Subject: Powered lifting support for our depot staff

Our parcel depots lose too many working days to back injuries. We want a battery-powered exoskeleton that supports the hips and lower back while people lift, and expect to take 300 a year.

It should give 30 kg of assistance for the few seconds of a lift, shared between both legs, and 10 kg while someone stays bent over a pallet. The wearer must be able to bring each thigh 110 degrees forward, 20 back and 25 outward, at up to 300 degrees a second forward and back, and walk normally with it switched off.

One unit must adjust to hips 320 to 380 mm broad. At its widest setting it may measure 620 mm across, so that people can pass between pallets. It hangs in a locker 1,000 mm high and may be 360 mm deep. Please keep it under 7 kg.

A battery should last five hours at 150 lifts an hour, suit our 36 V lithium chargers and change without tools. Work runs from -10 °C in the cold store to 40 °C in the yard, with sweat and short walks in the rain. The harness must come off for washing. Both the wearer and a colleague behind must be able to stop it, and no single electrical fault may keep the drives live after that.

We aim at a build cost of about €3,500. Our sister company, a small precision engineering shop, will make it. It cannot lay up composites, and moulds must pay for themselves within five years.

Regards,
Head of Depot Equipment

**Design reasoning**

**What a lift asks of the body and the frame**

1. **Push on the thighs, pull on the shoulders.** 30 kg is 294 N, or 147 N on each thigh. With a cuff 275 mm below the hip axis, each hip needs 147 × 0.275 = 40.4 N m. Holding 10 kg needs 13.5 N m.

2. **A motor at each hip.** One motor on the back, driving through cables, would save width. But the legs must move separately, and on a 50 mm radius pulley each cable would pull 40.4 / 0.05 = 808 N across the width adjustment. Hip motors avoid that. They make the hips the widest place, 560 mm at the last setting.

**Strong enough to lift, free enough to walk**

3. **A ratio of 18.8.** A bought frameless motor, 84 mm across, gives 1.0 N m rated and 2.5 N m peak. One planetary stage of 4.33 would need 40.4 / 4.33 = 9.3 N m from it. A 100:1 reducer would multiply the motor's felt inertia by (100 / 18.8)² = 28, which spoils walking unpowered. Two stages of 4.33 give 2.5 × 18.8 × 0.94 = 44 N m peak and 17 N m rated. At 300 degrees a second the motor turns at 939 rpm and, at 0.2 N m/A, generates about 20 V, below even an empty battery's 30 V. There is no brake.

4. **Gears inside the motor.** Both stages run in one 60-tooth ring, and the stator is bonded round it, so the first stage lies inside the motor. Each second-stage tooth contact carries 10.5 / (3 × 0.0072) = 486 N. On 8 mm of module 0.8 that is about 250 MPa at the root, hence case-hardened 16MnCr5. One four-point bearing, 50 × 66 × 8, takes the cuff's tilting moment, 147 × 0.101 = 15 N m. Two 4 mm dowels take the ring's reaction.

5. **Free joints below the drive.** The abduction hinge lies 94 mm under the hip axis, clear of the 53 mm radius housing. The cuff's push acts 181 mm below it and 113 mm inboard, so a lift puts 147 × 0.213 = 31.4 N m across it, or about 1,470 N on each bush and 28 MPa on its bore. The cuff swivels 20 degrees each way on a hardened 10 mm axle. Knuckle and thigh link are milled 7075. The link's slots leave two rails 5 × 17 mm, which see 47 MPa in bending. With the twist from the offset cuff I estimate 160 MPa, still to be tested.

**A width adjustment that carries torque**

6. **A two-cell beam.** In a squat the cuff is 275 + 142 = 417 mm ahead of the beam, so a peak push of 160 N twists it with 67 N m. A plain 40 × 20 × 1.5 tube becomes an open section along a lock's slot; counted as such, it would see 3 × 67,000 / (110 × 1.5²) = 810 MPa. A web therefore separates a low chamber for the keyholes from a closed cell, which sees 67,000 / (2 × 586 × 1.5) = 38 MPa in its top and web. Its front and rear walls have holes, so they are 2.5 mm thick and see 22.9 MPa away from them. Each side slides 30 mm on acetal liners in five positions. A sprung 6 mm pin locks it.

7. **One bent side arm.** It carries the drive round the wearer's hip: 9.53 mm 6061 plate, bent once, with both seats milled afterwards so that they are square. The drive's seat leaves a ring 7 mm thick. Its edges run into the drive's ring at R35, because a sharp corner would concentrate stress there.

**From the hips to the shoulders**

8. **Two struts and a clamped harness.** Two hips at 44 N m, 462 mm below the harness clamp, pull there with 88 / 0.462 = 190 N. The struts are 28 × 18 mm channels, in aluminium because the shop can't lay up composites. I estimate 230 MPa in them, too close to 6061's yield of 276, so they are 7075. A flush bar clamps the yoke to the 1.9 mm chassis. Two loops hang the unit up.

**Five hours, and a stop that works**

9. **Battery.** Ten 18650 cells in series give 36 V × 3 Ah = 108 Wh, or 21.6 W over five hours. Two layers of five keep the pack flat against the back. It slides down onto a blade connector, and a thumb catch frees it. Above 43.3 V, braking energy goes into two resistors on the chassis: 43.3² / 10 = 187 W. Full braking could return 423 × 0.94 = 398 W, less the motors' losses, so the controller must cap it.

10. **Stops.** One button is on the right shoulder pad, the other under the centre block for a colleague. Each has two contacts, one for each of two drive switches in series, so one stuck switch or contact leaves the other to cut the power.

11. **Cables.** One 5 mm loom a side runs down a covered groove in the strut, through the beam's closed cell and into a slack loop for the slide. No cable crosses a turning joint.

**Where the cost aim decides**

12. Arm, slider, drive, knuckle, link and cuff are made alike for both sides. Struts, waist and hip covers and lower straps are handed. Over five years 1,500 sets share the moulds for the large covers. Most small plastic pieces are printed.

**Making**

- Struts, centre block, sliders, knuckles, links and brackets: milled, with inside corners a cutter can reach.
- Beam: extruded, sawn and milled. 300 × 0.316 m is only 95 m a year, so one short run serves.
- Chassis, bridge, yoke bar, groove covers, lumbar plate and cuff shells: laser-cut, the last two also formed. Side arms: laser-cut, bent, seats milled.
- Drive housings, caps, hubs and carriers: turned, bearing seats in one chucking where they must align.
- Suns, planets and rotor shafts: hobbed, hardened, ground on their seats. Ring gears: broached 42CrMo4.
- Covers: PA6, 1.8 mm walls with draft. Battery shells: flame-retardant PC-ABS.
- Catch, beam grommets and guards: sintered PA12.
- Harness: laser-cut cloth and webbing, die-cut foam.
- Circuit boards: assembled, then varnished with their sockets masked.
- Bought: motors, bearings, cells, connectors, charger leads (still to be drawn), switches, buckles, press studs, screws.

**Assembly and service**

1. Build each drive from its housing outward: output bearing and carrier, ring gear, stator, gears, rotor, cap.
2. Bolt arm to slider and drive to arm; add knuckle and boards.
3. Bond the beam into the centre block. Add the struts, lay the looms in them and bond on the groove covers; then add chassis, main board and back cover.
4. Slide the sides on, drive in their stop pins, fit locks and covers.
5. Hang the legs on their shoulder screws.
6. Fit lumbar plate, belt and harness, then the battery.

For washing, the harness unscrews and its stop lead unplugs outside the chassis. The stop button then snaps off the shoulder pad, and its lead draws out of the yoke.

**Check against the brief**

- 30 kg for a lift: 44 N m against 40.4 by calculation; to be tested. It lasts for seconds only.
- 10 kg held: 17 N m against 13.5; motor temperature to be tested.
- Movement: met forward and back, 130 and 25 degrees against 110 and 20. The outward hinge turns 30 against 25, but lies 94 mm under the hip axis and outside the wearer's hip joint. With that joint about 90 mm from the middle, the cuff's centre ends 128 mm outside it and 307 mm below, so the thigh reaches only about 23 degrees: not met. The knuckle's stops must be opened to about 35 degrees, and the cuff's slip along the thigh tested.
- Speed: designed for 300 degrees a second; to be tested. Both hips at 40.4 N m would then ask 423 W before losses, against 36 V × 12 A = 432 W. The controller therefore caps both drives at 12 A together, and a lift gets the whole push only below 432 × 0.94 / 80.8 = 5.0 rad/s, or 288 degrees a second, less what the motors lose. On a nearly empty battery's 30 V that falls to 288 × 30 / 36 = 240. If you need the whole push at 300, the cells and the drive rail must be rated higher; please tell us.
- Walking switched off: to be tested.
- Hips of 320 to 380 mm: met, 363 to 423 mm between the hip covers. The thigh link has one length, so the cuff sits higher or lower on different wearers.
- Size: met, 560 wide at most, 324 deep, 872 high, against 620, 360 and 1,000.
- Mass: 6.5 kg by my tally, under 7 kg; to be weighed.
- Five hours: 150 full lifts an hour give out about 5 W of the 21.6 W available, and the boards may draw 5 W more. The motors' heat and the holding of 10 kg are still to be added; to be tested.
- Chargers: met in voltage, 36 V, if yours stop at ten cells' 42 V; please confirm. The lead from the battery's blade socket to your chargers' plug, whose type you have still to name, isn't in the model yet.
- Tool-free battery change: met, by the thumb catch.
- Harness off for washing: met in part, but the lower straps are sewn round the lumbar plate and come off only with it. Their feet need buckles instead. The harness's sewn-on stop button is only IP65, so it must not be soaked, and the screws need fresh thread locker each time. Its rim is too narrow for press studs, so it is sewn to a cloth patch that four studs hold on the shoulder pad; it and its lead come off before the wash. The studs' hold is to be tested.
- Temperature and rain: to be tested. The boards are varnished, but the back unit is open at its foot and has no sealing rating. It needs a splash guard there. In the cold store, the protection board must keep braking current out of cells below 0 °C.
- Stops: both provided; single-fault behaviour to be tested with the firmware.
- €3,500: not costed. Shared side pieces, bought motors and printed small parts serve it. Parts and hours must be priced before release.
- Moulds paid off in five years: not costed. There are thirteen different moulded pieces, eight of them the handed waist and hip covers. Each mould's price must first be set against printing 1,500 sets.

Weak spots: the side arm's ring, the beam's stop-pin holes and the struts. Arm and beam are 6061, good for about 97 MPa fully reversed and 310 MPa once, and full lifts load and free them 750 times a battery. I estimate that a 4.76 mm ring would see 200 MPa at full flexion, and 1.5 mm walls 186 MPa at the holes. They would swing by 100 and 93 MPa about means just as high: 100 / 97 + 100 / 310 = 1.35, and 1.26 for the beam, where 1 is the limit. At 7 mm the ring sees at most 200 × 4.76 / 7 = 136 MPa. At 2.5 mm the walls' own stress falls from 36 to 22.9 MPa, and that at the holes to 186 × 22.9 / 36 = 118 MPa. That makes 0.92 and 0.80. The struts' 230 MPa in 7075 comes to 115 / 159 + 115 / 572 = 0.92. Ring and struts have little in hand, so all three pieces are to be strain-gauged and must pass a cyclic test at 44 N m before release. The liners wear. Pushed at the hip, the slide jams once friction reaches 82 / (2 × 142) = 0.29, so it must be moved by the hand on the lock button.

design.py (build123d, millimetres) builds the pieces and their assembly, and ends with product, the parts list, where each made piece names the folder of its shop programs. Its other words: bodies: what moves as one, the first standing still; joins: how the copies of a body hold; joints: a tree, each at 0 in the pose drawn; stops: copies that meet at the end of a range; couples: gears, screws, belts and cables; springs: their two ends; cables: drawn only; order: each copy with the way it comes from, and how far; show: about six seconds of the product at work; stands: false if it is held, hung or bolted down; yearly: how many are made in a year; spec: the ratings, loads, sizes and flows of such a product; drives: what moves each axis; tools: tool points with their payload; tolerances: datums, sizes and fits that matter, by piece. Part 1 of 5:

FILE: design.py
"""Electric lumbar assist exoskeleton: two hip drives on a waist frame of adjustable width, a spine, a back unit with its battery, and the harness."""

import math
from collections import namedtuple
from functools import cache

from build123d import *


# ---------------------------------------------------------------- main sizes
HEIGHT = 872
HIP_Z = 323  # the hip axis; it lies at y = 0
HINGE_X, HINGE_DROP = 225, 94  # abduction hinge, from the middle and under the hip axis
THIGH = 181  # abduction hinge to cuff swivel
CUFF_X = 112
FRAME_Y = -114  # front of the struts
BACK_Z = 635  # the ledge that the battery stands on
WIDTH_STEP, WIDTH_STEPS = 7.5, (-1, 0, 1, 2, 3)  # each side: 500 to 560 overall
FLEXION, ABDUCTION, SWIVEL = (-25, 130), (-10, 30), 20  # ranges
WALL, DRAFT = 1.8, 1  # mouldings
SHEET, FILM = 1.9, 0.25  # the chassis, and the film that closes its windows
CLEAR = {2.5: 2.9, 3: 3.4, 4: 4.5, 5: 5.5}  # clearance holes
SUNK = 2.24  # ISO 10642: a countersink's diameter, as a share of its screw's
INSERT_D, INSERT_L, BOSS_D = 4, 5.7, 8  # M3 heat-set inserts and their bosses
LEAD = 0.3  # lead-in of bores and shaft ends
EDGE = 0.8  # chamfer of milled faces that show
CORNER = 3.3  # inside corners of milled pockets
PRESS = 0.03  # an undersize reamer or bore for what is pressed in
PIN_PRESS = 0.02  # the same for m6 dowels of 4 and 5
BEARING_PRESS, BEARING_SLIP = 0.01, 0.02  # seats of rolling bearings: tight, and sliding or bonded
WARM_PRESS = 0.04  # the output bearing's seat stays tight when 50 K warmer
NIP = 0.02  # both its seats are faced so much shorter than the measured rings: the screws nip each ring, and then the flanges seat
SLIP = 0.04  # comes off a spigot that slides in or is bonded
HUB_PRESS, HUB_FIT = 0.05, "H7"  # the rotor shaft in its hub, and the band of that bore: this fit carries the motor's torque, also when warm

# ---------------------------------------------------------------- waist frame: x across, y up from the hip axis, z rearward from FRAME_Y
STRUT_W, STRUT_D, STRUT_WALL, STRUT_WEB, STRUT_BEVEL = 28, 18, 2.2, 1.5, 1.5
STRUT_LINE = [(26, -38), (26, 75, 50), (58, 134, 50), (58, 222, 300), (45, 312, 100), (45, 452)]
DOG_LEG, DOG_LEG_WALL, DOG_LEG_TAPER = (45, 149), 5, 6  # the strut is twisted here: thick walls give its cover a wide glue ledge
STRUT_BOLTS, BOLT_HEAD, BOLT_SEAT = [(32.5, 29), (32.5, -29)], 9.2, 12  # to the centre block
PLATE_SCREWS = [(32.5, 45), (18.5, -29)]  # they clamp the lumbar plate on the struts, metal on metal
BELT_SCREWS = [(-16, 50), (16, 50), (0, -29)]  # they hold only the belt, and are threaded into the plate
CHASSIS_BOLTS, STRUT_BOSS, WEB_WINDOW = [(45, 356), (45, 437)], 10, (37, 53, 367, 426)
STRUT_THREAD, BLOCK_THREAD, SLIDER_THREAD, COVER_THREAD = 11.5, 12, 10, 8  # depths of blind threads
STRUT_WINDOW = (16.5, 35.5, -12, 12)  # the loom passes into the beam
STRUT_MOUTH = 324  # the loom leaves for the main board
STRIP_T, STRIP_ENDS = 0.91, (56, 310)  # cover of the cable groove
BEAM_H, BEAM_D, BEAM_WALL, BEAM_END, BOND = 40, 20, 1.5, 158, 0.1  # extruded tube, and the glue line round it
BEAM_CHAMBER, BEAM_FILLET = 3.5, 0.8  # the lock's keyholes open only a low chamber; the cell over it stays closed and carries the hips' torque
BEAM_CHEEK = 2.5  # the closed cell's front and rear walls: thicker, because the stop pins cross them
GROMMET_L, GROMMET_HOLE = 6, (26, 10)  # in each end of the beam; the loom's plug passes through
BLOCK_X, BLOCK_Y, BLOCK_D = 40, (-60, 37), 24
BEAM_DOWELS, DOWEL_HOLE = [(-30, 8), (30, 8)], 4.1
STOP_DEPTH, STOP_THREAD, BLOCK_FLOOR, BLOCK_BEVEL = 29, 16, 5, (20, 3)  # the stop button's axis and M16 x 1 seat
BLOCK_SEAM = 4  # a V groove crosses the bevel, so far from its foot
BLOCK_POCKET, BLOCK_BACK = (-24, 24, -38, 35), 1.7
LOCK_X, LOCK_D, LOCK_HOLE, LOCK_NECK, LOCK_PUSH, LOCK_PLAY = 76, 6, 6.1, 3.8, 3, 0.05  # width lock
LOCK_BUSH, LOCK_LEAD = (LOCK_D, 8, 20), 0.4  # the pin's guide, and the chamfer under its head that finds the keyhole
WIDTH_STOP_AT = (102, 9)  # a spring pin through the beam ends the slide at the first and last keyhole
TRACK_PLAY = 0.6  # across the keyhole track, twice the liners' play
LINER_T, LINER_L, LINER_X, LINER_PLAY, LINER_TONGUE, LINER_LEAD = 2, 18, (54, 118), 0.3, 10, 0.5
SLIDER_X, SLIDER_WALL, SLIDER_BACK, SLIDER_STEP = (52, 138), 8, 2.5, (3, 34)  # behind its threads and its bush a wall is thin
ARM_BARS = (60, 130)  # the side arm's two crossbars carry the slider and the waist housing
SLIDER_SCREWS = [(x, y) for x in ARM_BARS for y in (-26, 26)]
ARM_T, ARM_THIN, ARM_RING, ARM_X, ARM_BEND = 9.53, 4.76, 7, 216.76, 60  # side arm: plate, what is left at the slider's seat and at the drive's, inner face at the hip, bend radius
ARM_H, ARM_ROOT, ARM_SPINE = 19, 31, 12  # half heights: in the bend, at its two roots, along the slider
ARM_FLARE = (78, 37)  # from the hip axis: where the bar begins to widen, and where it meets the drive's ring
ARM_EAR, ARM_STEP, ARM_SPOT = 5, 123, 50.7  # the ears' radius; the plate keeps its thickness from ARM_STEP to the drive's spot face
ARM_BLEND, ARM_COVE = 35, 4  # the bar runs into the ring without a notch: radii of its edges and of the spot face's step
LOOM_D, CLIP, CLIP_ANGLE = 5, (12, 8, 1.5), 50  # the loom, and the foot of its clip on the side arm's edge
LUMBAR_T, LUMBAR_ROLL, LUMBAR_Y = 4.76, 35, (-37, 62)
EAR_X, EAR_Y, EAR_BAR, EAR_BEND, EAR_RUN = (141, 170), (57, 69), 3.2, 29, 4

# ---------------------------------------------------------------- waist housings: the product's axes, from the middle of the hip axis
WAIST_REAR, WAIST_FRONT, WAIST_BEVEL = -165, -117, 8  # depths
WAIST_VIEW = [(15, -38, 14), (42, -65, 16), (167, -65, 20), (184, -52.2, 20), (242, -52.2), (242, 52.2), (174, 52.2, 40), (158, 56, 40), (42, 56, 16), (15, 30, 14)]
CORNER_X, CORNER_ANGLE, CORNER_R = 159, 37, (50, 65)  # the housing turns the corner in two bends
HIP_R, HIP_FACE, HIP_SEAM, HIP_INNER, HIP_REAR = 53.3, 254.5, 224, 189, -84
HUB_CAP = (24, 20.5, 3)  # radius at its foot and top, height
SKIRT_X = 49  # inboard of this the housing only laps over the centre block
RECESS = [(35, -33, -28, 0.2), (44, -44, -27, 5), (142, -44, -27, 5), (154, -44, -27, 5), (163, -42, -21, 5), (173, -34, -14, 5), (213, -34, -14, 5), (220, -31, -18, 0.2)]  # x, lower and upper edge, depth
VENT_AT, VENT_SIDE, VENT_FLOOR = (199, 4), 11, -128
GRIP_MARKS, TOP_SEAM = [(34, 14), (34, -12)], 90
SHELL_SCREWS = [(x, z) for x in ARM_BARS for z in (-45, 45)]
HIP_SCREW, HIP_TOP_SCREW, HIP_TIE = (-54, -21), (0, 37.5), (-66, 42)  # the hip cover's screws: into the side arm, the drive housing and the drive cover
GUARD_Y, GUARD_Z = (-97, -83), (45.5, 54)
HIP_LAMP, LAMP_FLUTE = (-102, 35), (13, 3, 0.6)  # a flute runs forward from the lamp: length, width, depth
BUTTON_W, BUTTON_L, BUTTON_RIBS = 28, 22, 8.5  # the lock button's pad is centred on its pin
RUB_GAP, RIB = 2, 1.2  # between the knuckle and the ribs that guard the output encoder
CRANK_BAY = (-36, -70, -79.5)  # both covers stay round wherever the crank swings, and then leave 31 behind the leg at its stop: the bay's roof, and its rear wall's top and foot
SLOT_X, SLOT_ANGLES = 203.5, (-45, 151)  # the knuckle's way through the hip cover

# ---------------------------------------------------------------- hip drive: z outward along the hip axis from DRIVE_X, x forward
DRIVE_X, DRIVE_R, SPIGOT_D = 210, 50.5, 84
MODULE, SUN_TEETH, PLANET_TEETH, RING_TEETH, BACKLASH = 0.8, 18, 21, 60, 0.06
STAGE = 1 + RING_TEETH / SUN_TEETH
ORBIT = MODULE * (SUN_TEETH + PLANET_TEETH) / 2
PLANET_W, PLANET_Z, PIN_D, NEEDLE_D = 8, (9.3, 21.8), 6, 10  # second and first stage
CARRIER_Z, CARRIER_T, CARRIER_R, SPLINE_BORE, SHIM_T = 17.8, 3.7, 21, 13.6, 0.3
DISC_T, DISC_BORE, GEAR_COVER_D = 0.3, 16.6, 53  # hard discs over the planets of both stages; the outer one also shuts the grease in
SUN_Z, SUN_L, SUN_BUSH, SUN_FLOAT = 9.3, 12.2, (6, 8, 10), 0.2
OUT_BEARING, PILOT_BEARING, ROTOR_BEARING = (50, 66, 8), (5, 13, 4), (15, 24, 5)  # four-point, 695, 6802
OUT_Z, OUT_EDGE, LIP_ROOT = -1, 0.6, 0.5  # the output bearing's inner face and its chamfers; the root of the carrier's shoulder
OUTPUT_POCKETS = (10, 14, 1.5)  # between the output carrier's pins: diameter, radius, floor
PILOT_Z, WAVE_H, OUT_BALLS = 4.6, 0.8, (58, 4)  # the wave washers' working height; pitch circle and ball
RING_BORE, RING_FLANGE, RING_FLANGE_T, RING_TOP, STATOR_SHOULDER = 46.6, 80, 2, 30.4, 0.6
STATOR_BORE, STATOR_D, STATOR_Z, STACK, WINDING, SLOTS, POLES, ROTOR_D = 56, 78, 17, 10, 2.5, 36, 42, 84
FLANGE_Z, FLANGE_T, CAP_FLANGE_T, CAP_D = ARM_X + ARM_RING - DRIVE_X, 4, 2.5, 89
HUB_Z, HUB_SEAT, HUB_SPIGOT, HUB_WEB, HUB_SWELL = 30.8, 10, 2.5, 1.5, 0.03  # the pressed shaft swells the hub's sleeve
HOUSING_FACE, SEAL_R, RELIEF_R = OUT_Z - 1.5, 26.5, 30.8  # a gap at SEAL_R shields the bearing's seal; shoulders touch the outer ring only, beyond RELIEF_R
SHOULDER, LIGHTENING = 1.2, 8  # bearing shoulders; holes that save weight
STANDOFF_R, STANDOFF_ANGLES, STANDOFF, LOW_HEAD = 47.8, (132, 228), (5, 20, 6), (5, 0.6)  # they close the cap and carry the driver board at its connectors: flats, length, stud; their screws' heads
CAP_Z, CAP_TOP, BOARD_Z = 33.2, 34.4, FLANGE_Z + FLANGE_T + CAP_FLANGE_T + STANDOFF[1]
MOUNT_R, MOUNT_ANGLES, CLOSING_ANGLES = 47.5, [22.5 + 45 * k for k in range(8)], (45, 315)
CLOCK_PIN, CLOCK_AT, COVER_ANGLES = (3, 8), (-MOUNT_R, 0), (0, 270, 90)  # a dowel lets the drive on in one position only; the drive cover's screws: in front, and below on the right or the left side
RING_SCREW_R, RING_SCREW_ANGLES = 36.5, (0, 45, 112.5, 135, 225, 247.5, 315)
RING_DOWEL, RING_DOWEL_ANGLES = (4, 8), (124, 304)  # they take the reducer's reaction; the screws only hold the flange down
LEAD_R, LEAD_HOLE, LEAD_BORE = 37, 5.5, 4.4
OUTPUT_R, OUTPUT_ANGLES, PIN_ANGLES = 20, range(0, 360, 60), (90, 210, 330)
BOARD_SCREW_R, BOARD_SCREW_ANGLES, POST_R = 15.8, (60, 180, 300), 3
ENCODER_POSTS, POST_BODY, POST_SPIGOT, POST_PILOT, POST_THREAD = [(-35.5, -12), (-35.5, 12)], 6, (4, 6), (3.8, 1), 7  # they centre the output encoder on the housing
STOP_R, STOP_PIN, STOP_SLEEVE, OVERRUN = 37, 5, 8, 3  # the stops stand OVERRUN beyond the controller's range

# ---------------------------------------------------------------- legs
SCREW_HEAD, MAGNET_SEAT, RELIEF, LINK_HOLE = 7.5, 6.1, 5, (15, 2.5)  # counterbores and corner reliefs; the small hole under the hinge
KNUCKLE_W, KNUCKLE_R, KNUCKLE_HUB, TONGUE_W, STOP_FLAT = 26, 28, (-10, -3), 14.6, 5.6  # widths
CRANK_W, CRANK_TAPER = 20, (35, 42)  # the crank narrows beyond the stops
KNUCKLE_POCKET = (22, 5.5)  # between the output pins
CRANK_INSIDE = [(46, KNUCKLE_HUB[0], 8), (55.5, 0, 4.5), (68, 0, 8), (76, 10, 4.5), (84, 10, 4.5), (91, 7, 6), (97, 7, 3)]  # from the hip axis, outward from DRIVE_X, radius
CRANK_OUTSIDE = [(91, 23, 6), (83, 19.5, 4.5), (71, 22, 6), (63, 8, 4.5), (52, 8, 8), (44, KNUCKLE_HUB[1], 4.5)]
LINK_W, LINK_D, FORK_D, FORK_GAP, FORK_FLOOR = 19, 17, 27.8, 15.8, 8.3  # depths
LINK_SLOTS, SLOT_W = [(26, 48), (56, 72), (75, 97), (100, 122), (125, 145)], 9  # under the hinge
HINGE_PIN, HINGE_L, SWIVEL_PIN, SWIVEL_L, SWIVEL_FACE, LINK_END_R, LINK_BOSS_R = 8, 30, 10, 22.5, 211, 16, 10
AXLE_HEAD, AXLE_THREAD, AXLE_BORE, SWIVEL_SHIM = (13, 1.5), 11, 4.2, 0.5  # the swivel axle is pressed through the bracket's whole depth
SHROUD_R, SHROUD_Z, SHROUD_SADDLE, SHROUD_SCREWS = (48.4, 50), (-6.5, 5.9), 1.6, [(-6.5, -37), (6.5, -37)]  # finger guard
SHROUD_WEB, SHROUD_PLAY, SHROUD_BACKING = 1.4, 0.5, (68, 221)  # its two webs run round the drive housing, and bear on it when the guard is pressed
HINGE_BUSH, SWIVEL_BUSH = (HINGE_PIN, 10, 7.5, 15), (SWIVEL_PIN, 12, 7, 18)  # bore, outside, length, flange
SWIVEL_STOP_R, SWIVEL_STOP, STOP_SLOT, BOSS_R, BOSS_CHAMFER = 12.5, 4, 4, 9, 1.5
COVER_SCREWS = [(0, -150), (0, -163)]
COVER_PROFILE = [(-14, -30), (-14, -212.4), (4, -212, 10), (23.5, -194, 14), (23.5, -132, 40), (11.5, -89, 60), (11.5, -30)]
COVER_RIM = [(3.9, -44), (3.9, -136, 14), (-9, -151, 6), (-9, -230), (40, -230), (40, -43.2)]
CUFF_R, CUFF_H, CUFF_FLAT, CUFF_SHELL, CUFF_WRAP, CUFF_TAIL = 78, 96, 14, 2.28, 116, 54
SHELL_SLOT = (56, 22, 9)  # in the cuff shell's free end: length, width, distance from the tip
BRACKET_H, BRACKET_W, BRACKET_FACE, BRACKET_SCREWS, CUFF_SCREWS = 77, 32, 206, [(0, -30), (0, 30)], [(0, -12), (0, 12)]
BRACKET_POCKETS, BRACKET_POCKET = [(0, -21), (0, 21)], (9, 10)  # behind the cuff shell, to save weight: diameter, depth

# ---------------------------------------------------------------- back unit: x across, y up from BACK_Z, z rearward from FRAME_Y
SHIELD = [(24, -46, 5), (27.5, -63, 5), (27.5, -75, 3), (45, -75, 3), (45, -37, 20), (100, 77, 14), (100, 109, 8), (74, 136, 10), (94, 176, 7), (53, 213, 9), (42, 203, 4)]
MOUND_FOOT = [(39, -42.5, 6), (96.5, 78, 10), (96.5, 107.5, 6), (71, 133, 8), (47, 141, 4)]
MOUND_TOP = [(37, -41, 5), (61, 68, 10), (61, 117, 6), (56, 123, 8), (46, 126, 4)]
DECK, MOUND = 28, 46
CHANNEL_X = 41.5
TOP_VENTS, VENT_Y, FOOT_SLOT = [(-12, 12), (19, 30), (-30, -19)], (193.5, 199.5), (8, 13, -43.7, -42.3)
ANCHOR_AT, ANCHOR_T, ANCHOR_SCREW, FLUTE, FLUTE_L = (52, 175), 4.5, 25, 1.5, 30
SLEEVE, YOKE_BAR, YOKE_BAR_EYE = (4.3, 6), (10, 4.76), 13  # the anchors' screws tighten on metal; a bar clamps the yoke to the chassis
ANCHOR = [(3, 11, 4), (3, -11, 4), (-10, -25, 7), (1, -36, 7), (39, 0, 5), (1, 36, 7), (-10, 25, 7)]
LOOP_AT, LOOP_ROD, LOOP_SPAN, LOOP_H, LOOP_THREAD = (47, 175), 6, 16, 22, 7
INSERT_Y = 93  # middle of the side inserts
COVER_BOSSES = [(34, -67), (74, 93)]
CHASSIS_WINDOWS = [[(16, -22), (44, -22), (70, 33), (18, 33)], [(30, 54), (80, 54), (92, 82), (62, 82), (62, 115), (30, 115)], [(30, 160), (77, 160), (85, 175), (67, 190), (30, 190)]]
BOARD_WINDOWS, BOARD_WINDOW_X = [(34, 143), (157, 190)], 18
FILM_EDGE = [(48, -27, 4), (97, 77, 10), (95, 108, 6), (71, 135, 10), (91, 176, 6), (69, 193, 4)]
RESISTOR_AT, RESISTOR, RESISTOR_LEGS = (11, -37), (15.8, 20.7, 5, 6.2), (10.16, 4, 2.6)  # the two brake resistors' screws; TO-247: width, length, height, hole from its end; its legs' pitch, length and height
BAND = [(39, 50, 6), (44, 59, 8), (60, 76, 10), (60, 115, 7), (41, 115, 10), (31, 109, 10)]
BAND_WALL, BAND_SCREWS, BAND_DIMPLES = 2.5, [(49, 83), (49, 103)], [(17, 61), (17, 102)]
BAND_SEAM, SEAM = (24, 71, 92), (1, 0.5)  # either side of its badge field; a seam's width and depth
CATCH_AT, CATCH_X, CATCH_Y, CATCH_PUSH, CATCH_TOOTH = -10, 17, (-17, -3.5), 3.5, (19, 25, 11, 16)
CATCH_POST, DOCK_POST, MAIN_POST, POST_D = 20, 16, 8, 4.2  # clinch standoffs
BRIDGE_Y, BRIDGE_T = (-74, -66), 3.04
DOCK_X, DOCK_Y, DOCK_SCREWS, BLADES, FUNNEL = 14, (3, 21), [(-9, 26), (9, 26)], (-10, -5, 0, 5, 10), 1
POWER_BUTTON, FOOT_LAMP = -26, -37
LAMP = (20.3, 5, 6.2)  # LED light bar
Switch = namedtuple("Switch", "barrel pitch head height button rise travel thread depth potted", defaults=[False])
POWER_SWITCH, BATTERY_SWITCH, STOP_SWITCH, TAB = Switch(12, 0.75, 14, 1.5, 9, 0.3, 1.5, 12, 18), Switch(19, 1, 22, 2, 14.5, 0.3, 1.5, 8, 12), Switch(STOP_THREAD, 1, 21, 2, 13, 3, 2, 10, 20, True), 5
BATTERY_X, BATTERY_H, BATTERY_Z, BATTERY_SEAM = 41, 192, (28.2, 76.2), 42  # depths
BATTERY_FACE = (35, 20, 174)  # half width, lower and upper edge of the flat between the bevels
BATTERY_BUTTON, BATTERY_LAMP = 150, 170
BATTERY_NOTCH, BATTERY_GRIP = (15, 5, 58.5), (36, 143, 176, 64)  # the thumb's notch at its foot; the flats on its flanks
TOP_SCREW, TOP_JOINT, FOOT_SCREW, FOOT_JOINT, WELL_WALL = (27, 184), 40, (33, 9), 53, 1.4  # where each well meets its boss
CELL_D, CELL_L, CELL_PITCH, CELL_Y, HOLDER_T, NICKEL = 18.4, 65, 20, 35, 7, 0.2  # 18650, two layers of five
CELL_CAP, HOLDER_LIP, LINK_WAY = (8, 0.3), 1, 9  # a fish-paper ring lies round each plus cap; the holders' lips keep the cells in, and the links lie in channels between them
TAP_HOLE, PACKING, PACK_RIB = 3, (90, 8, 6), (24, 5.5)  # in the end sheets; the foam strips as sold; the tray's ribs at the holders' ends: inner end, height

# ---------------------------------------------------------------- boards
BOARD_T, THIN_BOARD_T, BOARD_HOLE = 1.6, 1.2, {2.2: 2.4, 2.5: 2.7, 3: 3.2}
PILOT_HOLE = POST_PILOT[0] + 0.05
MAIN_X, MAIN_Y, MAIN_Z = 28, (62, 188), MAIN_POST - SHEET
MAIN_SCREWS = [(x, y) for x in (-23.5, 23.5) for y in (84, 164)]
DRIVER_R, DRIVER_TAB = 41, (-63, 33)
SENSOR_X, SENSOR_Y, SENSOR_Z, SENSOR_HEAD = (-44, 7), 7, KNUCKLE_HUB[0] - 4.2, (-30, 16.5)
PROTECTION_X, PROTECTION_Y, PROTECTION_Z, PROTECTION_SCREWS = 36, (128, 177), 36, [(-32, 133), (32, 133), (-32, 172), (32, 172)]
Series = namedtuple("Series", "name pitch margin depth height reach upright rows", defaults=[1])
POWER = Series("Micro-Fit 3.0 connector, {}-way, 8.5 A a contact, side entry", 3, 3.65, 9.9, 4.4, 7, False)
POWER_TWIN = Series("Micro-Fit 3.0 connector, {}-way in two rows, 8.5 A a contact, side entry", 3, 3.65, 9.9, 7.4, 7, False, 2)
POWER_UP = Series("Micro-Fit 3.0 connector, {}-way, 8.5 A a contact, top entry", 3, 3.65, 4.4, 9.9, 7, True)
SIGNAL = Series("JST SH connector, {}-way, side entry", 1, 2, 4.25, 2.9, 2, False)
SIGNAL_UP = Series("JST GH connector, {}-way, top entry", 1.25, 3.25, 4.25, 4.1, 3.2, True)
Socket = namedtuple("Socket", "series ways x y turn")  # the middle of its mouth, which faces -y before it is turned
MAIN_SOCKETS = {"dock": Socket(POWER, 4, 0, MAIN_Y[0], 0), "right loom": Socket(POWER_TWIN, 6, 18.5, MAIN_Y[0], 0), "left loom": Socket(POWER_TWIN, 6, -18.5, MAIN_Y[0], 0),
                "resistor": Socket(POWER, 2, -20, 121, 0), "stop": Socket(SIGNAL_UP, 4, 21.5, 126, 0), "chest stop": Socket(SIGNAL_UP, 4, -21.5, 174, 0), "power": Socket(SIGNAL_UP, 3, -22.5, 141, 0),
                "foot lamp": Socket(SIGNAL_UP, 2, -13, 146, 0), "right lamp": Socket(SIGNAL_UP, 2, 23, 151, 0), "left lamp": Socket(SIGNAL_UP, 2, -23, 151, 0)}  # only the two stops have four-way signal plugs
DRIVER_SOCKETS = {"loom": Socket(POWER_TWIN, 6, DRIVER_TAB[0], -15, -90), "motor": Socket(POWER_TWIN, 8, DRIVER_TAB[0], 8, -90), "encoder": Socket(SIGNAL, 6, DRIVER_TAB[0] + 1, 26, -90), "lamp": Socket(SIGNAL, 2, DRIVER_TAB[0] + 1, -29.5, -90)}
SENSOR_SOCKETS = {"driver": Socket(SIGNAL, 6, SENSOR_X[0] + 1, 0, -90)}
PROTECTION_SOCKETS = {"cells": Socket(POWER_UP, 4, -17, 134, 0), "output": Socket(POWER_UP, 5, 17, 134, 0), "left taps": Socket(SIGNAL_UP, 6, -31, 152, 90), "right taps": Socket(SIGNAL_UP, 5, 31, 152, 90),
                      "thermistor": Socket(SIGNAL_UP, 2, -22, 172.5, 0), "button": Socket(SIGNAL_UP, 4, 21, 172.5, 0), "lamp": Socket(SIGNAL_UP, 2, -13, 172.5, 0)}

# ---------------------------------------------------------------- harness and belt; the harness is centred on the spine
FOAM, CLOTH, WEBBING = 8, 1, 1.5
BODY_Y = FRAME_Y + SHEET + FILM  # the yoke lies on the chassis
YOKE_R, YOKE_FRONT, YOKE_FOOT, PAD_X, PAD_END = 80, 111, 640, (95, 156), 582
YOKE_EDGE = [(0, 46, 10), (0.45, 86, 40), (1.05, 100, 80), (1.66, PAD_X[1], 60), (5, PAD_X[1], 20), (5, PAD_X[0], 20), (1.9, PAD_X[0], 50), (1.46, 22, 60)]  # leg of the course, x, radius
BACK_PAD = (72, 24, 6)  # unbroken foam over the yoke bar, held by hook and loop: half width, half height, thickness
BELT_R, BELT_FLAT, BELT_SIDE, BELT_GAP = 90, 60, 44, 50  # its straps draw it shut, to a girth of 790, or let it out to 1130
BELT_TOP = [(0, 102, 12), (1.45, 102, 100), (2.3, 76, 150), (3.13, 84, 100), (3.53, 103, 150), (4.25, 119, 300)]  # leg of the course, height, radius in front
BELT_FOOT = [(4.1, -43, 200), (3.1, -15, 60), (2, 46, 60), (1.5, 58, 150), (0, 58, 12)]  # in front it rises clear of the thighs
BELT_STRAP_Y, BELT_FOLD, STRAP_TAIL, CHEST_TAIL = 80, (45, 12), 130, 75  # each belt strap's tail is folded between these angles
CHEST_STOP_Z, STOP_POD, STOP_CAP = 715, (36, 30, 11), (22, 4.5, 2)  # the stop button on the chest: flange, body, height; cap, rise, travel
STOP_PATCH, STUD_GAP, STUD_HOLES = 52, 3, (3, 2.5)  # it is sewn to a square of cloth that comes off with it for the wash; the studs between patch and yoke, and their holes in each
STUDS = [(x, y) for x in (-20, 20) for y in (-20, 20)]
STOP_LEAD, LEAD_SLOT, LEAD_EYE = 2.5, 5, 7  # its four-core lead lies in a slot of the yoke's foam, between two holes in the cloth that pass its plug
LEAD_LINE = [(1.36, 66), (1.9, 125.5), (3.25, 125.5)]  # that slot: leg of the course, x
INLINE_AT, INLINE_D, INLINE_L, INLINE_THREAD = (8, 197.5), 6.5, 24, (5, 0.5, 4)  # the harness unplugs at an M5 connector, outside the chassis and in the lee of its upper edge: joint, size of each half, thread
STOP_LEAD_AT, EYE_HOLE, EYE_FLANGE = (-24, 195), 8, (11, 1.2)  # the socket's lead enters the chassis by a hole that passes either of its ends, and a split grommet closes it
STRAP_X, STRAP_KINK, STRAP_REST, ADJUSTER_BARS, ADJUSTER_WIRE, CHEST_Z = 125.5, 462, (-57, 413, 19), (563, 576, 585), 2.2, 667
Buckle = namedtuple("Buckle", "strap width thick length socket slot bar wall mouth")
CHEST_BUCKLE, CUFF_BUCKLE = Buckle(20, 26, 7.5, 42, 27, 3.2, 2.8, 1.3, 5), Buckle(38, 43.5, 8.5, 63, 41, 4, 4, 1.5, 7.5)
STRAP_W = CHEST_BUCKLE.strap


# ================================================================ features
def tan(angle):
    return math.tan(math.radians(angle))


def polar(radius, angle):
    return radius * math.cos(math.radians(angle)), radius * math.sin(math.radians(angle))


def circle_of(radius, angles):
    return [polar(radius, a) for a in angles]


def pair(points):
    """Each point on the right, then on the left."""
    return [(side * x, *rest) for side in (1, -1) for x, *rest in points]


def symmetric(half):
    """The whole outline from its right half, which runs from the bottom up."""
    return [*half, *[(-x, *rest) for x, *rest in reversed(half)]]


def rectangle(x0, x1, y0, y1, radius=0):
    return [(x0, y0, radius), (x1, y0, radius), (x1, y1, radius), (x0, y1, radius)]


def outline(points, inset=0):
    """The face inside corners (x, y) or (x, y, radius), moved inward by inset."""
    spots = [Vector(*p[:2]) for p in points]
    sense = math.copysign(1, sum(a.cross(b).Z for a, b in zip(spots, spots[1:] + spots[:1])))
    corners = []
    for k, point in enumerate(points):
        come, go = (spots[k] - spots[k - 1]).normalized(), (spots[(k + 1) % len(spots)] - spots[k]).normalized()
        turn = math.atan2(come.cross(go).Z, come.dot(go))
        left = Vector(0, 0, 1).cross(come + go).normalized()
        tip = spots[k] + left * (sense * inset / math.cos(turn / 2))
        radius = max(point[2] - inset * sense * math.copysign(1, turn), 0.3) if point[2:] and point[2] else 0
        reach = radius * abs(math.tan(turn / 2))
        corners.append((tip - come * reach, tip + left * math.copysign(radius / math.cos(turn / 2) - radius, turn), tip + go * reach, radius))
    edges = []
    for (start, middle, end, radius), following in zip(corners, corners[1:] + corners[:1]):
        if radius:
            edges.append(Edge.make_three_point_arc(start, middle, end))
        if (following[0] - end).length > 1e-6:
            edges.append(Edge.make_line(end, following[0]))
    return Face(Wire(edges))


def prism(points, z0, z1, inset=0, draft=0, plane=Plane.XY, mode=Mode.ADD):
    """The outline raised from z0 to z1; with draft it narrows toward z1."""
    foot = plane.offset(z0) * outline(points, inset)
    if not draft:
        return add(Solid.extrude(foot, plane.z_dir * (z1 - z0)), mode=mode)
    top = plane.offset(z1) * outline(points, inset + abs(z1 - z0) * tan(draft))
    return add(Solid.make_loft([foot.outer_wire(), top.outer_wire()], ruled=True), mode=mode)


def slab(x0, x1, y0, y1, z0, z1, radius=0, **how):
    return prism(rectangle(x0, x1, y0, y1, radius), z0, z1, **how)


def chamfered(profile):
    """A profile of (radius, z) in which each (radius, z, chamfer) has become two points."""
    points = []
    for k, (r, z, *edge) in enumerate(profile):
        for other in (profile[k - 1], profile[(k + 1) % len(profile)]) if edge else [None]:
            step = edge[0] / math.dist((r, z), other[:2]) if edge else 0
            points.append((r + (other[0] - r) * step, z + (other[1] - z) * step) if edge else (r, z))
    return points


def turned(profile, spots=((0, 0),), plane=Plane.XY, mode=Mode.ADD):
    """The profile revolved about the plane's normal at each spot."""
    body = Solid.revolve(Face(Wire.make_polygon([(r, 0, z) for r, z in chamfered(profile)])), 360, Axis.Z)
    return add([plane.location * Pos(*spot) * body for spot in spots], mode=mode)


def bores(spots, d, z0, z1, lead=(0, 0), plane=Plane.XY):
    """Holes from z0 to z1, with a lead-in at either mouth."""
    way, r = math.copysign(1, z1 - z0), d / 2
    first = [(r + lead[0], z0), (r, z0 + way * lead[0])] if lead[0] else [(r, z0)]
    last = [(r, z1 - way * lead[1]), (r + lead[1], z1)] if lead[1] else [(r, z1)]
    return turned([(0, z0), *first, *last, (0, z1)], spots, plane, Mode.SUBTRACT)


def countersunk(spots, d, face, back):
    """Clearance holes, countersunk at 90 degrees in the face."""
    rim, r = SUNK * d / 2, CLEAR[d] / 2
    return turned([(0, face), (rim, face), (r, face + math.copysign(rim - r, back - face)), (r, back), (0, back)], spots, mode=Mode.SUBTRACT)


def blind_threads(spots, d, pitch, mouth, depth, plane=Plane.XY):
    """Blind tapped holes: the thread, and the tap drill's three pitches beyond it. depth has the sign of its way."""
    way, core = math.copysign(1, depth), (d - pitch) / 2
    floor = mouth + depth + way * 3 * pitch
    return turned([(0, mouth), (d / 2, mouth), (d / 2, mouth + depth), (core, mouth + depth), (core, floor), (0, floor + way * core / tan(59))], spots, plane, Mode.SUBTRACT)


def bosses(spots, tip, root, d=BOSS_D, hole=INSERT_D, seat=INSERT_L + 0.5, within=None, floor=None, plane=Plane.XY):
    """Moulded bosses from tip to root, clipped by the body "within"; the hole is straight over its seat and tapers on to the floor."""
    way, floor = math.copysign(1, root - tip), root if floor is None else floor
    with BuildPart() as posts:
        turned([(0, tip), (d / 2, tip), (d / 2 + abs(root - tip) * tan(0.6), root), (0, root)], spots, plane)
        if within:
            add(within, mode=Mode.INTERSECT)
    add(posts.part)
    rest = abs(floor - tip) - seat
    core = [(hole / 2 - rest * tan(0.6), floor), (0, floor)] if rest > 0.5 else [(0, tip + way * seat)]
    turned([(0, tip), (hole / 2, tip), (hole / 2, tip + way * seat), *core], spots, plane, Mode.SUBTRACT)


def edges_between(shape, chosen):
    """The edges where the faces that "chosen" picks meet the others."""
    count = {}
    for edge in (edge for face in shape.faces() if chosen(face) for edge in face.edges()):
        count[edge] = count.get(edge, 0) + 1
    return [edge for edge, n in count.items() if n == 1]


def round_corners(radius):
    """Rounds every sharp corner of the sketch."""

    def sharp(corner):
        first, second = (e.tangent_at(Vector(corner)) for e in edges() if corner in e.vertices())
        return first.cross(second).length > 0.1

    fillet([v for v in vertices() if sharp(v)], radius)


def left_hand(part, plane=Plane.YZ):
    with BuildPart() as mirrored:
        add(part)
        mirror(about=plane, mode=Mode.REPLACE)
    return mirrored.part


def gear_outline(teeth, tip, root, thinning):
    """Involute teeth of 20 degrees, one of them on +x."""
    pitch, base = MODULE * teeth / 2, MODULE * teeth / 2 * math.cos(math.radians(20))
    involute = lambda r: math.degrees(math.tan(a := math.acos(min(1, base / r))) - a)
    half = lambda r: math.degrees((math.pi * MODULE / 2 - thinning) / (2 * pitch)) + involute(pitch) - involute(r)
    radii = [max(root, base) + (tip - max(root, base)) * k / 4 for k in range(5)]
    edges = []
    for at in (360 * k / teeth for k in range(teeth)):
        rise, fall = [polar(r, at - half(r)) for r in radii], [polar(r, at + half(r)) for r in reversed(radii)]
        foot, heel = polar(root, at - half(root)), polar(root, at + half(root))
        edges += [Edge.make_line(foot, rise[0])] if root < base else []
        edges += [Edge.make_spline(rise), Edge.make_three_point_arc(rise[-1], polar(tip, at), fall[0]), Edge.make_spline(fall)]
        edges += [Edge.make_line(fall[-1], heel)] if root < base else []
        edges.append(Edge.make_three_point_arc(heel, polar(root, at + 180 / teeth), polar(root, at + 360 / teeth - half(root))))
    return Face(Wire(edges))


def spur(teeth):
    return gear_outline(teeth, MODULE * (teeth / 2 + 1), MODULE * (teeth / 2 - 1.25), BACKLASH)


Leg = namedtuple("Leg", "begin length x z heading radius angle")


class Course:
    """The way of a bent strip in the XZ plane: its underside runs from the first point to the last, round centres (x, z, inner radius); a positive radius folds it up."""

    def __init__(self, thickness, *points):
        self.thickness, self.legs, self.length = thickness, [], 0
        aside = [0 if len(p) < 3 else p[2] + thickness * (p[2] > 0) for p in points]
        runs = []
        for a, b, from_a, from_b in zip(points, points[1:], aside, aside[1:]):
            span = math.dist(a[:2], b[:2])
            heading = math.degrees(math.atan2(b[1] - a[1], b[0] - a[0]) - math.asin((from_b - from_a) / span))
            runs.append((math.sqrt(span**2 - (from_b - from_a) ** 2), heading, *(c - d for c, d in zip(a, polar(from_a, heading + 90)))))
        for k, (run, heading, x, z) in enumerate(runs):
            self.add_leg(run, x, z, heading, 0, 0)
            if k + 1 < len(runs):
                radius, turn = points[k + 1][2], runs[k + 1][1] - heading
                angle = turn % 360 if radius > 0 else -(-turn % 360)
                allowance = math.radians(abs(angle)) * (abs(radius) + self.k_factor(radius) * thickness)
                self.add_leg(allowance, *(c + d for c, d in zip((x, z), polar(run, heading))), heading, aside[k + 1], angle)

    def add_leg(self, length, *rest):
        self.legs.append(Leg(self.length, length, *rest))
        self.length += length

    def k_factor(self, radius):
        return 0.38 if abs(radius) <= self.thickness else 0.43 if abs(radius) <= 3 * self.thickness else 0.5

    def along(self, place):
        """The distance in the flat of a place counted in legs: 2.5 is the middle of the third."""
        leg = self.legs[min(int(place), len(self.legs) - 1)]
        return leg.begin + leg.length * (place - self.legs.index(leg))

    def spot(self, distance, across=0, lift=0, leg=None):
        leg = leg or next((leg for leg in self.legs if distance <= leg.begin + leg.length), self.legs[-1])
        run = distance - leg.begin
        if not leg.angle:
            moves = polar(run, leg.heading), polar(lift, leg.heading + 90)
        else:
            moves = polar(leg.radius, leg.heading + 90), polar(lift - leg.radius, leg.heading + 90 + leg.angle * run / leg.length)
        return Vector(leg.x + moves[0][0] + moves[1][0], across, leg.z + moves[0][1] + moves[1][1])


def fold(course, flat):
    """The flat blank, x along the course and y across it, bent along the course."""
    t, box = course.thickness, flat.bounding_box()
    low, high = box.min.Y - 1, box.max.Y + 1
    parts = []
    for leg in course.legs:
        lap = 0.2 if leg.angle else 0
        for patch in (flat & outline(rectangle(leg.begin - lap, leg.begin + leg.length + lap, low, high))).faces():
            if leg.angle:
                parts.append(rolled(course, leg, patch))
            else:
                parts.append(Pos(leg.x, 0, leg.z) * Rot(0, -leg.heading, 0) * Pos(-leg.begin, 0, 0) * Solid.extrude(patch, (0, 0, t)))
    return add(parts[0].fuse(*parts[1:], tol=1e-3))


def rolled(course, leg, patch):
    """What lies of a blank within one bend: a ring sector, trimmed by the blank's edges."""
    t, box = course.thickness, patch.bounding_box()
    margin = 1 if box.size.X * box.size.Y - patch.area > 1e-3 else 0
    low, high = box.min.Y - margin, box.max.Y + margin
    section = Face(Wire.make_polygon([course.spot(leg.begin, y, lift, leg) for y, lift in ((low, 0), (high, 0), (high, t), (low, t))]))
    sector = Solid.revolve(section, abs(leg.angle), Axis(course.spot(leg.begin, 0, leg.radius, leg), (0, -leg.angle, 0)))
    if not margin:
        return sector
    steps = [k / 24 for k in range(25)]
    wrapped = lambda edge, lift: Edge.make_spline([course.spot(p.X, p.Y, lift, leg) for p in edge.positions(steps)], parameters=steps)
    for wire in (patch.outer_wire(), *patch.inner_wires()):
        walls = Shell([Face.make_surface_from_curves(wrapped(edge, -0.2), wrapped(edge, t + 0.2)) for edge in wire.edges()])
        sector = max((s for s in sector.split(walls, keep=Keep.ALL) if all(low + 0.5 < v.Y < high - 0.5 for v in s.vertices())), key=lambda s: s.volume)
    return sector


# ================================================================ waist housings
BEHIND = Plane.XZ  # x across, y up, z rearward
SIDEWAYS = Plane.YZ  # x forward, y up, z outward
CORNER_Y = WAIST_REAR + (HIP_FACE - CORNER_X) * tan(CORNER_ANGLE)
WAIST_PLAN = [(-20, WAIST_REAR), (CORNER_X, WAIST_REAR, CORNER_R[0]), (HIP_FACE, CORNER_Y, CORNER_R[1]), (HIP_FACE, 80), (-20, 80)]
LID_BEND = (HIP_INNER - (HIP_REAR - WAIST_FRONT), WAIST_FRONT, 30)
SKIRT_Y = WAIST_REAR + WAIST_BEVEL + 0.4
WAIST_RIM = [(-30, -220), (HIP_SEAM + 1, -220), (HIP_SEAM - 0.6, HIP_REAR), (HIP_INNER, HIP_REAR), LID_BEND, (SKIRT_X + 0.5, WAIST_FRONT), (SKIRT_X, SKIRT_Y), (-30, SKIRT_Y)]
ARM_REAR = FRAME_Y - STRUT_D + LINER_T  # the side arm's rear face
BEAM_Y = FRAME_Y - STRUT_D - BEAM_D / 2
WAIST_FOOT = WAIST_VIEW[1][1]
BUTTON_REAR = BEAM_Y - BUTTON_L / 2
BUTTON_NOTCH = dict(x0=LOCK_X - BUTTON_W / 2, x1=LOCK_X + BUTTON_W / 2, y0=WAIST_FOOT - 5, y1=WAIST_FOOT + 4, z0=-BUTTON_REAR, z1=100, inset=-0.3, draft=-DRAFT, plane=BEHIND)


def rear_face(x):
    """y of the housing's rear face at x, and the secant of its slope."""
    radius = CORNER_R[0]
    start = CORNER_X - radius * tan(CORNER_ANGLE / 2)
    angle = math.degrees(math.asin(min(max((x - start) / radius, 0), polar(1, CORNER_ANGLE)[1])))
    rise, run = polar(radius, angle)
    return WAIST_REAR + radius - rise + max(x - start - run, 0) * tan(angle), radius / rise


@cache
def waist_body(inset):
    """The rear housing's outer shape, or what lies inset inside it."""
    neutral = 127
    with BuildPart() as body:
        prism(WAIST_VIEW, 50, 175, inset - (neutral - 50) * tan(DRAFT), DRAFT, BEHIND)
        prism(WAIST_PLAN, -80, 80, inset, mode=Mode.INTERSECT)
        rim = edges_between(body.part, lambda f: f.normal_at().Y < -0.3)
        chamfer([e for e in rim if e.center().X < WAIST_VIEW[4][0] - inset - 3], WAIST_BEVEL - 0.586 * inset)
        sections = []
        for k, (x, low, high, depth) in enumerate(RECESS):  # the long recess: a steep upper wall, a long slope below
            x += inset * ((k == len(RECESS) - 1) - (k == 0))
            y, secant = rear_face(x)
            low, high, floor = low - 1.6 * inset, high + inset, y + (depth + inset) * secant
            span, y = high - low, y + (inset - 0.3) * secant
            sections.append(Wire.make_polygon([(x, y - 9, low - 1), (x, y, low), (x, floor, low + 0.55 * span), (x, floor, high - 0.17 * span), (x, y, high), (x, y - 9, high + 1)]))
        add(Solid.make_loft(sections, ruled=True), mode=Mode.SUBTRACT)
        x, z, half = *VENT_AT, VENT_SIDE / 2 - 0.5
        slab(x - half, x + half, z - half, z + half, -VENT_FLOOR - inset, 160, 1, inset=-inset, draft=-3, plane=BEHIND, mode=Mode.SUBTRACT)
    return body.part


@cache
def make_right_waist_shell():
    with BuildPart() as shell:
        add(waist_body(0))
        add(waist_body(WALL), mode=Mode.SUBTRACT)
        with BuildPart(mode=Mode.PRIVATE) as bulkhead:  # closes the housing round the beam
            prism([(SKIRT_X - 0.4, WAIST_REAR), (SKIRT_X + 2.5, WAIST_REAR), (SKIRT_X + 1.9, -110), (SKIRT_X + 0.1, -110)], -80, 80)
            slab(40, 60, -BEAM_H / 2 - 1, BEAM_H / 2 + 1, -BEAM_Y + BEAM_D / 2 + 1, 100, draft=-DRAFT, plane=BEHIND, mode=Mode.SUBTRACT)
            add(waist_body(WALL / 2), mode=Mode.INTERSECT)
        add(bulkhead.part)
        prism(WAIST_RIM, -80, 80, mode=Mode.INTERSECT)
        for x, z in SHELL_SCREWS:
            bosses([(x, z)], -ARM_REAR, -WAIST_REAR, within=waist_body(WALL / 2), floor=-WAIST_REAR - WALL - 2.5 * (z < 0), plane=BEHIND)
        slab(**BUTTON_NOTCH, mode=Mode.SUBTRACT)
        bores([VENT_AT], 5, -VENT_FLOOR - WALL - 1, -VENT_FLOOR + 1, plane=BEHIND)
        for x, z in GRIP_MARKS:
            slab(x - 6, x + 6, z - 0.9, z + 0.9, -WAIST_REAR - 0.6, -WAIST_REAR + 1, 0.8, plane=BEHIND, mode=Mode.SUBTRACT)
        top = WAIST_VIEW[7][1]  # a seam crosses the upper bevel
        prism([(WAIST_REAR - 1, top - WAIST_BEVEL - 2.4), (WAIST_REAR + WAIST_BEVEL + 2, top + 0.8), (WAIST_REAR - 1, top + 0.8)], TOP_SEAM - 0.5, TOP_SEAM + 0.5, plane=SIDEWAYS, mode=Mode.SUBTRACT)
    return shell.part


def make_left_waist_shell():
    return left_hand(make_right_waist_shell())


def lid_side(inset):
    """The plan of all that lies behind the housing's inner face, or behind a face inset from it."""
    return [(-30, -220), (300, -220), (300, HIP_REAR + 300 - HIP_INNER - inset / polar(1, 45)[0]), (LID_BEND[0] + inset * tan(22.5), WAIST_FRONT - inset, LID_BEND[2] + inset), (-30, WAIST_FRONT - inset)]


LID_SEAT = ARM_REAR + ARM_THIN + WALL  # floor of the screw wells


@cache
def lid_body(inset):
    """What lies behind the lid's outer face, with the wells of its screws."""
    with BuildPart() as body:
        prism(lid_side(inset), -100, 100)
        turned([(0, -LID_SEAT + inset), (3.3 + 0.7 * inset, -LID_SEAT + inset), (3.6 + 0.7 * inset, 110), (0, 110)], SHELL_SCREWS, BEHIND, Mode.SUBTRACT)
    return body.part


@cache
def make_right_waist_lid():
    with BuildPart() as lid:
        add(lid_body(0))
        add(lid_body(WALL), mode=Mode.SUBTRACT)
        edge = [(SKIRT_X + 0.1, WAIST_FOOT), *WAIST_VIEW[2:4], (HIP_INNER + WALL + 11, WAIST_VIEW[3][1]), (HIP_INNER + WALL + 11, WAIST_VIEW[6][1]), *WAIST_VIEW[6:8], (SKIRT_X + 0.1, WAIST_VIEW[7][1])]
        prism(edge, 50, 135, WALL + 0.25 - 77 * tan(DRAFT), DRAFT, BEHIND, Mode.INTERSECT)
        slab(SKIRT_X + 2.3, HIP_INNER - 0.3, -80, 80, 40, 140, plane=BEHIND, mode=Mode.INTERSECT)
        bores(SHELL_SCREWS, CLEAR[3], -LID_SEAT - 1, -LID_SEAT + WALL + 1, plane=BEHIND)
    return lid.part


def make_left_waist_lid():
    return left_hand(make_right_waist_lid())


NOSE_SEAT = DRIVE_X + 39.3  # floor of the drive cover's screw wells
DRIVE_COVER_HOLES, ARM_COVER_HOLES = circle_of(MOUNT_R, COVER_ANGLES), [(HIP_SCREW[0], side * HIP_SCREW[1]) for side in (1, -1)]
HIP_VIEW = [(-150, -HIP_R), (HIP_R, -HIP_R, HIP_R), (HIP_R, HIP_R, HIP_R), (-150, HIP_R)]

BAY_VIEW = [HIP_VIEW[0], (CRANK_BAY[2], -HIP_R, 4), (CRANK_BAY[1], CRANK_BAY[0], 6), (-HIP_R / polar(1, 45)[0] - CRANK_BAY[0], CRANK_BAY[0], 3), (-HIP_R * tan(22.5), -HIP_R, HIP_R), *HIP_VIEW[1:]]


@cache
def drive_cover_body(inset):
    foot, top, height = HUB_CAP
    with BuildPart() as body:
        prism(HIP_VIEW, HIP_SEAM - 20, HIP_FACE + 5, inset - 20 * tan(0.6), 0.6, SIDEWAYS)
        prism(WAIST_PLAN, -80, 80, inset, mode=Mode.INTERSECT)
        rim = edges_between(body.part, lambda f: f.normal_at().X > 0.3)
        chamfer([e for e in rim if e.center().X > HIP_SEAM - 19], WAIST_BEVEL - 0.586 * inset)
        prism(BAY_VIEW, HIP_SEAM - 21, HIP_FACE + 5, inset - 21 * tan(0.6) - 0.2, 0.6, SIDEWAYS, Mode.INTERSECT)
        face = HIP_FACE - inset
        turned([(0, face - 1), (foot - 0.4 * inset, face - 1), (foot - 0.4 * inset, face), (top - 0.4 * inset, face + height), (0, face + height)], plane=SIDEWAYS)
        turned([(0, NOSE_SEAT - inset), (3.1 + 0.7 * inset, NOSE_SEAT - inset), (3.3 + 0.7 * inset, HIP_FACE + 1), (0, HIP_FACE + 1)], DRIVE_COVER_HOLES[:2], SIDEWAYS, Mode.SUBTRACT)
    return body.part


def guard_window(side, play=0):
    low, high = sorted(side * z for z in GUARD_Z)
    return dict(points=rectangle(*GUARD_Y, low - 3 * (side < 0), high + 3 * (side > 0), 2), z0=HIP_SEAM + 11, z1=HIP_FACE + 2, inset=play, draft=-DRAFT, plane=SIDEWAYS)


LAMP_SEAT = 231  # the housing lamp's flange
DRIVER_POSTS = circle_of(STANDOFF_R, STANDOFF_ANGLES)
TIE_JOINT = HIP_SEAM - 0.2  # the hip cover's well meets the drive cover's boss


@cache
def make_right_drive_cover():
    with BuildPart() as cover:
        add(drive_cover_body(0))
        add(drive_cover_body(WALL), mode=Mode.SUBTRACT)
        slab(HIP_SEAM, 300, -200, 100, -80, 80, mode=Mode.INTERSECT)
        bosses([HIP_TIE], TIE_JOINT, HIP_FACE, within=drive_cover_body(WALL / 2), floor=HIP_FACE - WALL, plane=SIDEWAYS)
        bosses([HIP_LAMP], LAMP_SEAT, HIP_FACE, 8, 5.1, 30, drive_cover_body(WALL / 2), LAMP_SEAT + 30, SIDEWAYS)
        with BuildPart(mode=Mode.SUBTRACT):
            (y, z), (length, width, depth) = HIP_LAMP, LAMP_FLUTE
            slab(y, y + length, z - width / 2, z + width / 2, LAMP_SEAT + 4, HIP_FACE + 1, 1, draft=-DRAFT, plane=SIDEWAYS)
            add(drive_cover_body(depth), mode=Mode.SUBTRACT)
        with BuildPart():  # beside each screw, two ribs stand on the motor cap's flange
            for angle in COVER_ANGLES[:2]:
                for y in (CLEAR[3] / 2 + 0.1, -CLEAR[3] / 2 - 0.1 - WALL):
                    slab(CAP_D / 2 + 0.3, HIP_R, y, y + WALL, NOSE_SEAT - WALL / 2, DRIVE_X + CAP_SEAT + CAP_FLANGE_T, draft=0.55, plane=Plane(SIDEWAYS.location * Rot(0, 0, angle)))
            add(drive_cover_body(WALL / 2), mode=Mode.INTERSECT)
        bores(DRIVE_COVER_HOLES[:2], CLEAR[3], HIP_SEAM, NOSE_SEAT + 1, plane=SIDEWAYS)
        bores(DRIVER_POSTS, LOW_HEAD[0] + 1.5, HIP_FACE - WALL - 1, HIP_FACE - WALL + LOW_HEAD[1], plane=SIDEWAYS)  # room for the driver board's outer screws
        for side in (1, -1):
            prism(**guard_window(side), mode=Mode.SUBTRACT)
    return cover.part


def make_left_drive_cover():
    return left_hand(make_right_drive_cover())


def corner_guard(side):
    with BuildPart() as guard:
        add(drive_cover_body(-0.2))
        add(drive_cover_body(WALL + 0.4), mode=Mode.SUBTRACT)
        prism(**guard_window(side, 0.05), mode=Mode.INTERSECT)
    return guard.part


def make_corner_guard_a():
    return corner_guard(1)


def make_corner_guard_b():
    return corner_guard(-1)


HIP_SEAT, HIP_TOP_SEAT, TIE_SEAT = ARM_X - WALL, DRIVE_X + HOUSING_FACE - WALL, TIE_JOINT - WALL  # floors of the screw wells


@cache
def hip_cover_body(inset):
    with BuildPart() as body:
        prism(BAY_VIEW, HIP_SEAM + 5, HIP_INNER + inset, inset - 5 * tan(0.6), 0.6, SIDEWAYS)
        fillet([e for e in body.edges().group_by(Axis.X)[0] if e.center().Y > -140], 3.5 - inset)
        for seat, screw in ((HIP_SEAT, HIP_SCREW), (HIP_TOP_SEAT, HIP_TOP_SCREW), (TIE_SEAT, HIP_TIE)):
            turned([(0, seat + inset), (3.2 + 0.8 * inset, seat + inset), (3.7 + 0.8 * inset, HIP_INNER - 1), (0, HIP_INNER - 1)], [screw], SIDEWAYS, Mode.SUBTRACT)
    return body.part


@cache
def hip_cover_room():
    """All that lies inboard of the hip cover's rim, which steps back where the knuckle swings."""
    first, last = (a - 90 for a in SLOT_ANGLES)
    with BuildPart() as room:
        slab(HIP_REAR + 1.3, 150, -150, 150, HIP_SEAM - 0.1, HIP_INNER - 60, draft=-0.7, plane=SIDEWAYS)
        sector = [polar(30, first), polar(80, first), *(polar(110, first + (last - first) * k / 4) for k in (1, 2, 3)), polar(80, last), polar(30, last), polar(30, (first + last) / 2)]
        prism(sector, SLOT_X, HIP_SEAM + 1, draft=-2, plane=SIDEWAYS, mode=Mode.SUBTRACT)
    return room.part


@cache
def make_right_hip_cover():
    with BuildPart() as cover:
        add(hip_cover_body(0))
        add(hip_cover_body(WALL), mode=Mode.SUBTRACT)
        add(hip_cover_room(), mode=Mode.INTERSECT)
        bores([HIP_SCREW, HIP_TOP_SCREW, HIP_TIE], CLEAR[3], HIP_TOP_SEAT - 1, HIP_SEAM, plane=SIDEWAYS)
        with BuildPart():  # beyond each end of the knuckle's way, a rib backs the finger guard's edge
            for angle in SHROUD_BACKING:
                slab(SHROUD_R[0] - 3, HIP_R + 2, -RIB / 2, RIB / 2, HIP_INNER + 1, DRIVE_X + SHROUD_Z[0] - SHROUD_PLAY, inset=-0.1, draft=DRAFT, plane=Plane(SIDEWAYS.location * Rot(0, 0, angle)))
            add(hip_cover_body(WALL / 2), mode=Mode.INTERSECT)
        for side in (1, -1):  # if the cover is pressed in, these ribs meet the knuckle before it touches the encoder board
            slab(-4, 4, *sorted((side * (SENSOR_Y + 1), side * (SENSOR_Y + 1 + RIB))), HIP_INNER + 1, DRIVE_X + KNUCKLE_HUB[0] - RUB_GAP, inset=-0.1, draft=DRAFT, plane=SIDEWAYS)
    return cover.part


def make_left_hip_cover():
    return left_hand(make_right_hip_cover())


# ================================================================ back unit
WING_SLOPE = math.degrees(math.atan2(MOUND - DECK, MOUND_FOOT[1][0] - MOUND_TOP[1][0]))
WING = Pos(MOUND_TOP[1][0], INSERT_Y, MOUND) * Rot(0, WING_SLOPE, 0)  # the right wing's face, x running down it
WING_LAMP = 33.5


def strut_outline(inset=0, rise=0):
    """The right strut's corners: its centre line, set off to both sides."""
    line, half, sides = [Vector(p[0], p[1] + rise) for p in STRUT_LINE], STRUT_W / 2 - inset, ([], [])
    for k, point in enumerate(line):
        come, go = (line[max(k, 1)] - line[max(k, 1) - 1]).normalized(), (line[min(k + 1, len(line) - 1)] - line[min(k, len(line) - 2)]).normalized()
        right = (come + go).normalized().cross(Vector(0, 0, 1))
        for side, corners in zip((1, -1), sides):
            spot = point + right * (side * half / right.dot(go.cross(Vector(0, 0, 1))))
            corners.append((spot.X, spot.Y, STRUT_LINE[k][2] + side * math.copysign(half, come.cross(go).Z) if STRUT_LINE[k][2:] else 0))
    return sides[0] + sides[1][::-1]


@cache
def back_body(inset):
    with BuildPart() as body:
        prism(symmetric(SHIELD), -2, DECK - inset, inset - 2 * tan(DRAFT), DRAFT)
        if not inset:
            chamfer(body.edges().group_by(Axis.Z)[-1], 1.5)
        foot, top = Pos(0, 0, DECK - inset) * outline(symmetric(MOUND_FOOT), 0.7 * inset), Pos(0, 0, MOUND - inset) * outline(symmetric(MOUND_TOP), 0.7 * inset)
        with BuildPart() as mound:
            add(Solid.make_loft([foot.outer_wire(), top.outer_wire()], ruled=True))
            slab(-CHANNEL_X, CHANNEL_X, -0.1, 230, DECK - inset, MOUND + 1, 6, inset=-inset, draft=-DRAFT, mode=Mode.SUBTRACT)
    return body.part


@cache
def strut_passages():
    """Where the struts enter the back cover."""
    with BuildPart() as passages:
        prism(strut_outline(rise=HIP_Z - BACK_Z), -3, STRUT_D + 0.4, -0.75, DRAFT)
        slab(0, 100, -90, 20, -5, 30, mode=Mode.INTERSECT)
        slab(20, 40, -75.5, -62, -3, BRIDGE_T, draft=DRAFT)  # the bridge
        mirror(about=Plane.YZ)
    return passages.part


CATCH = symmetric([(4.5, CATCH_Y[0] + 2.5, 2), (7, CATCH_Y[0], 2), (CATCH_X, CATCH_Y[0], 5), (CATCH_X, CATCH_Y[1], 1.5)])
ANCHOR_SCREWS = [(ANCHOR_AT[0], ANCHOR_AT[1] + side * ANCHOR_SCREW) for side in (-1, 1)]
LOOP_SCREWS = [(LOOP_AT[0], LOOP_AT[1] + side * LOOP_SPAN / 2) for side in (-1, 1)]
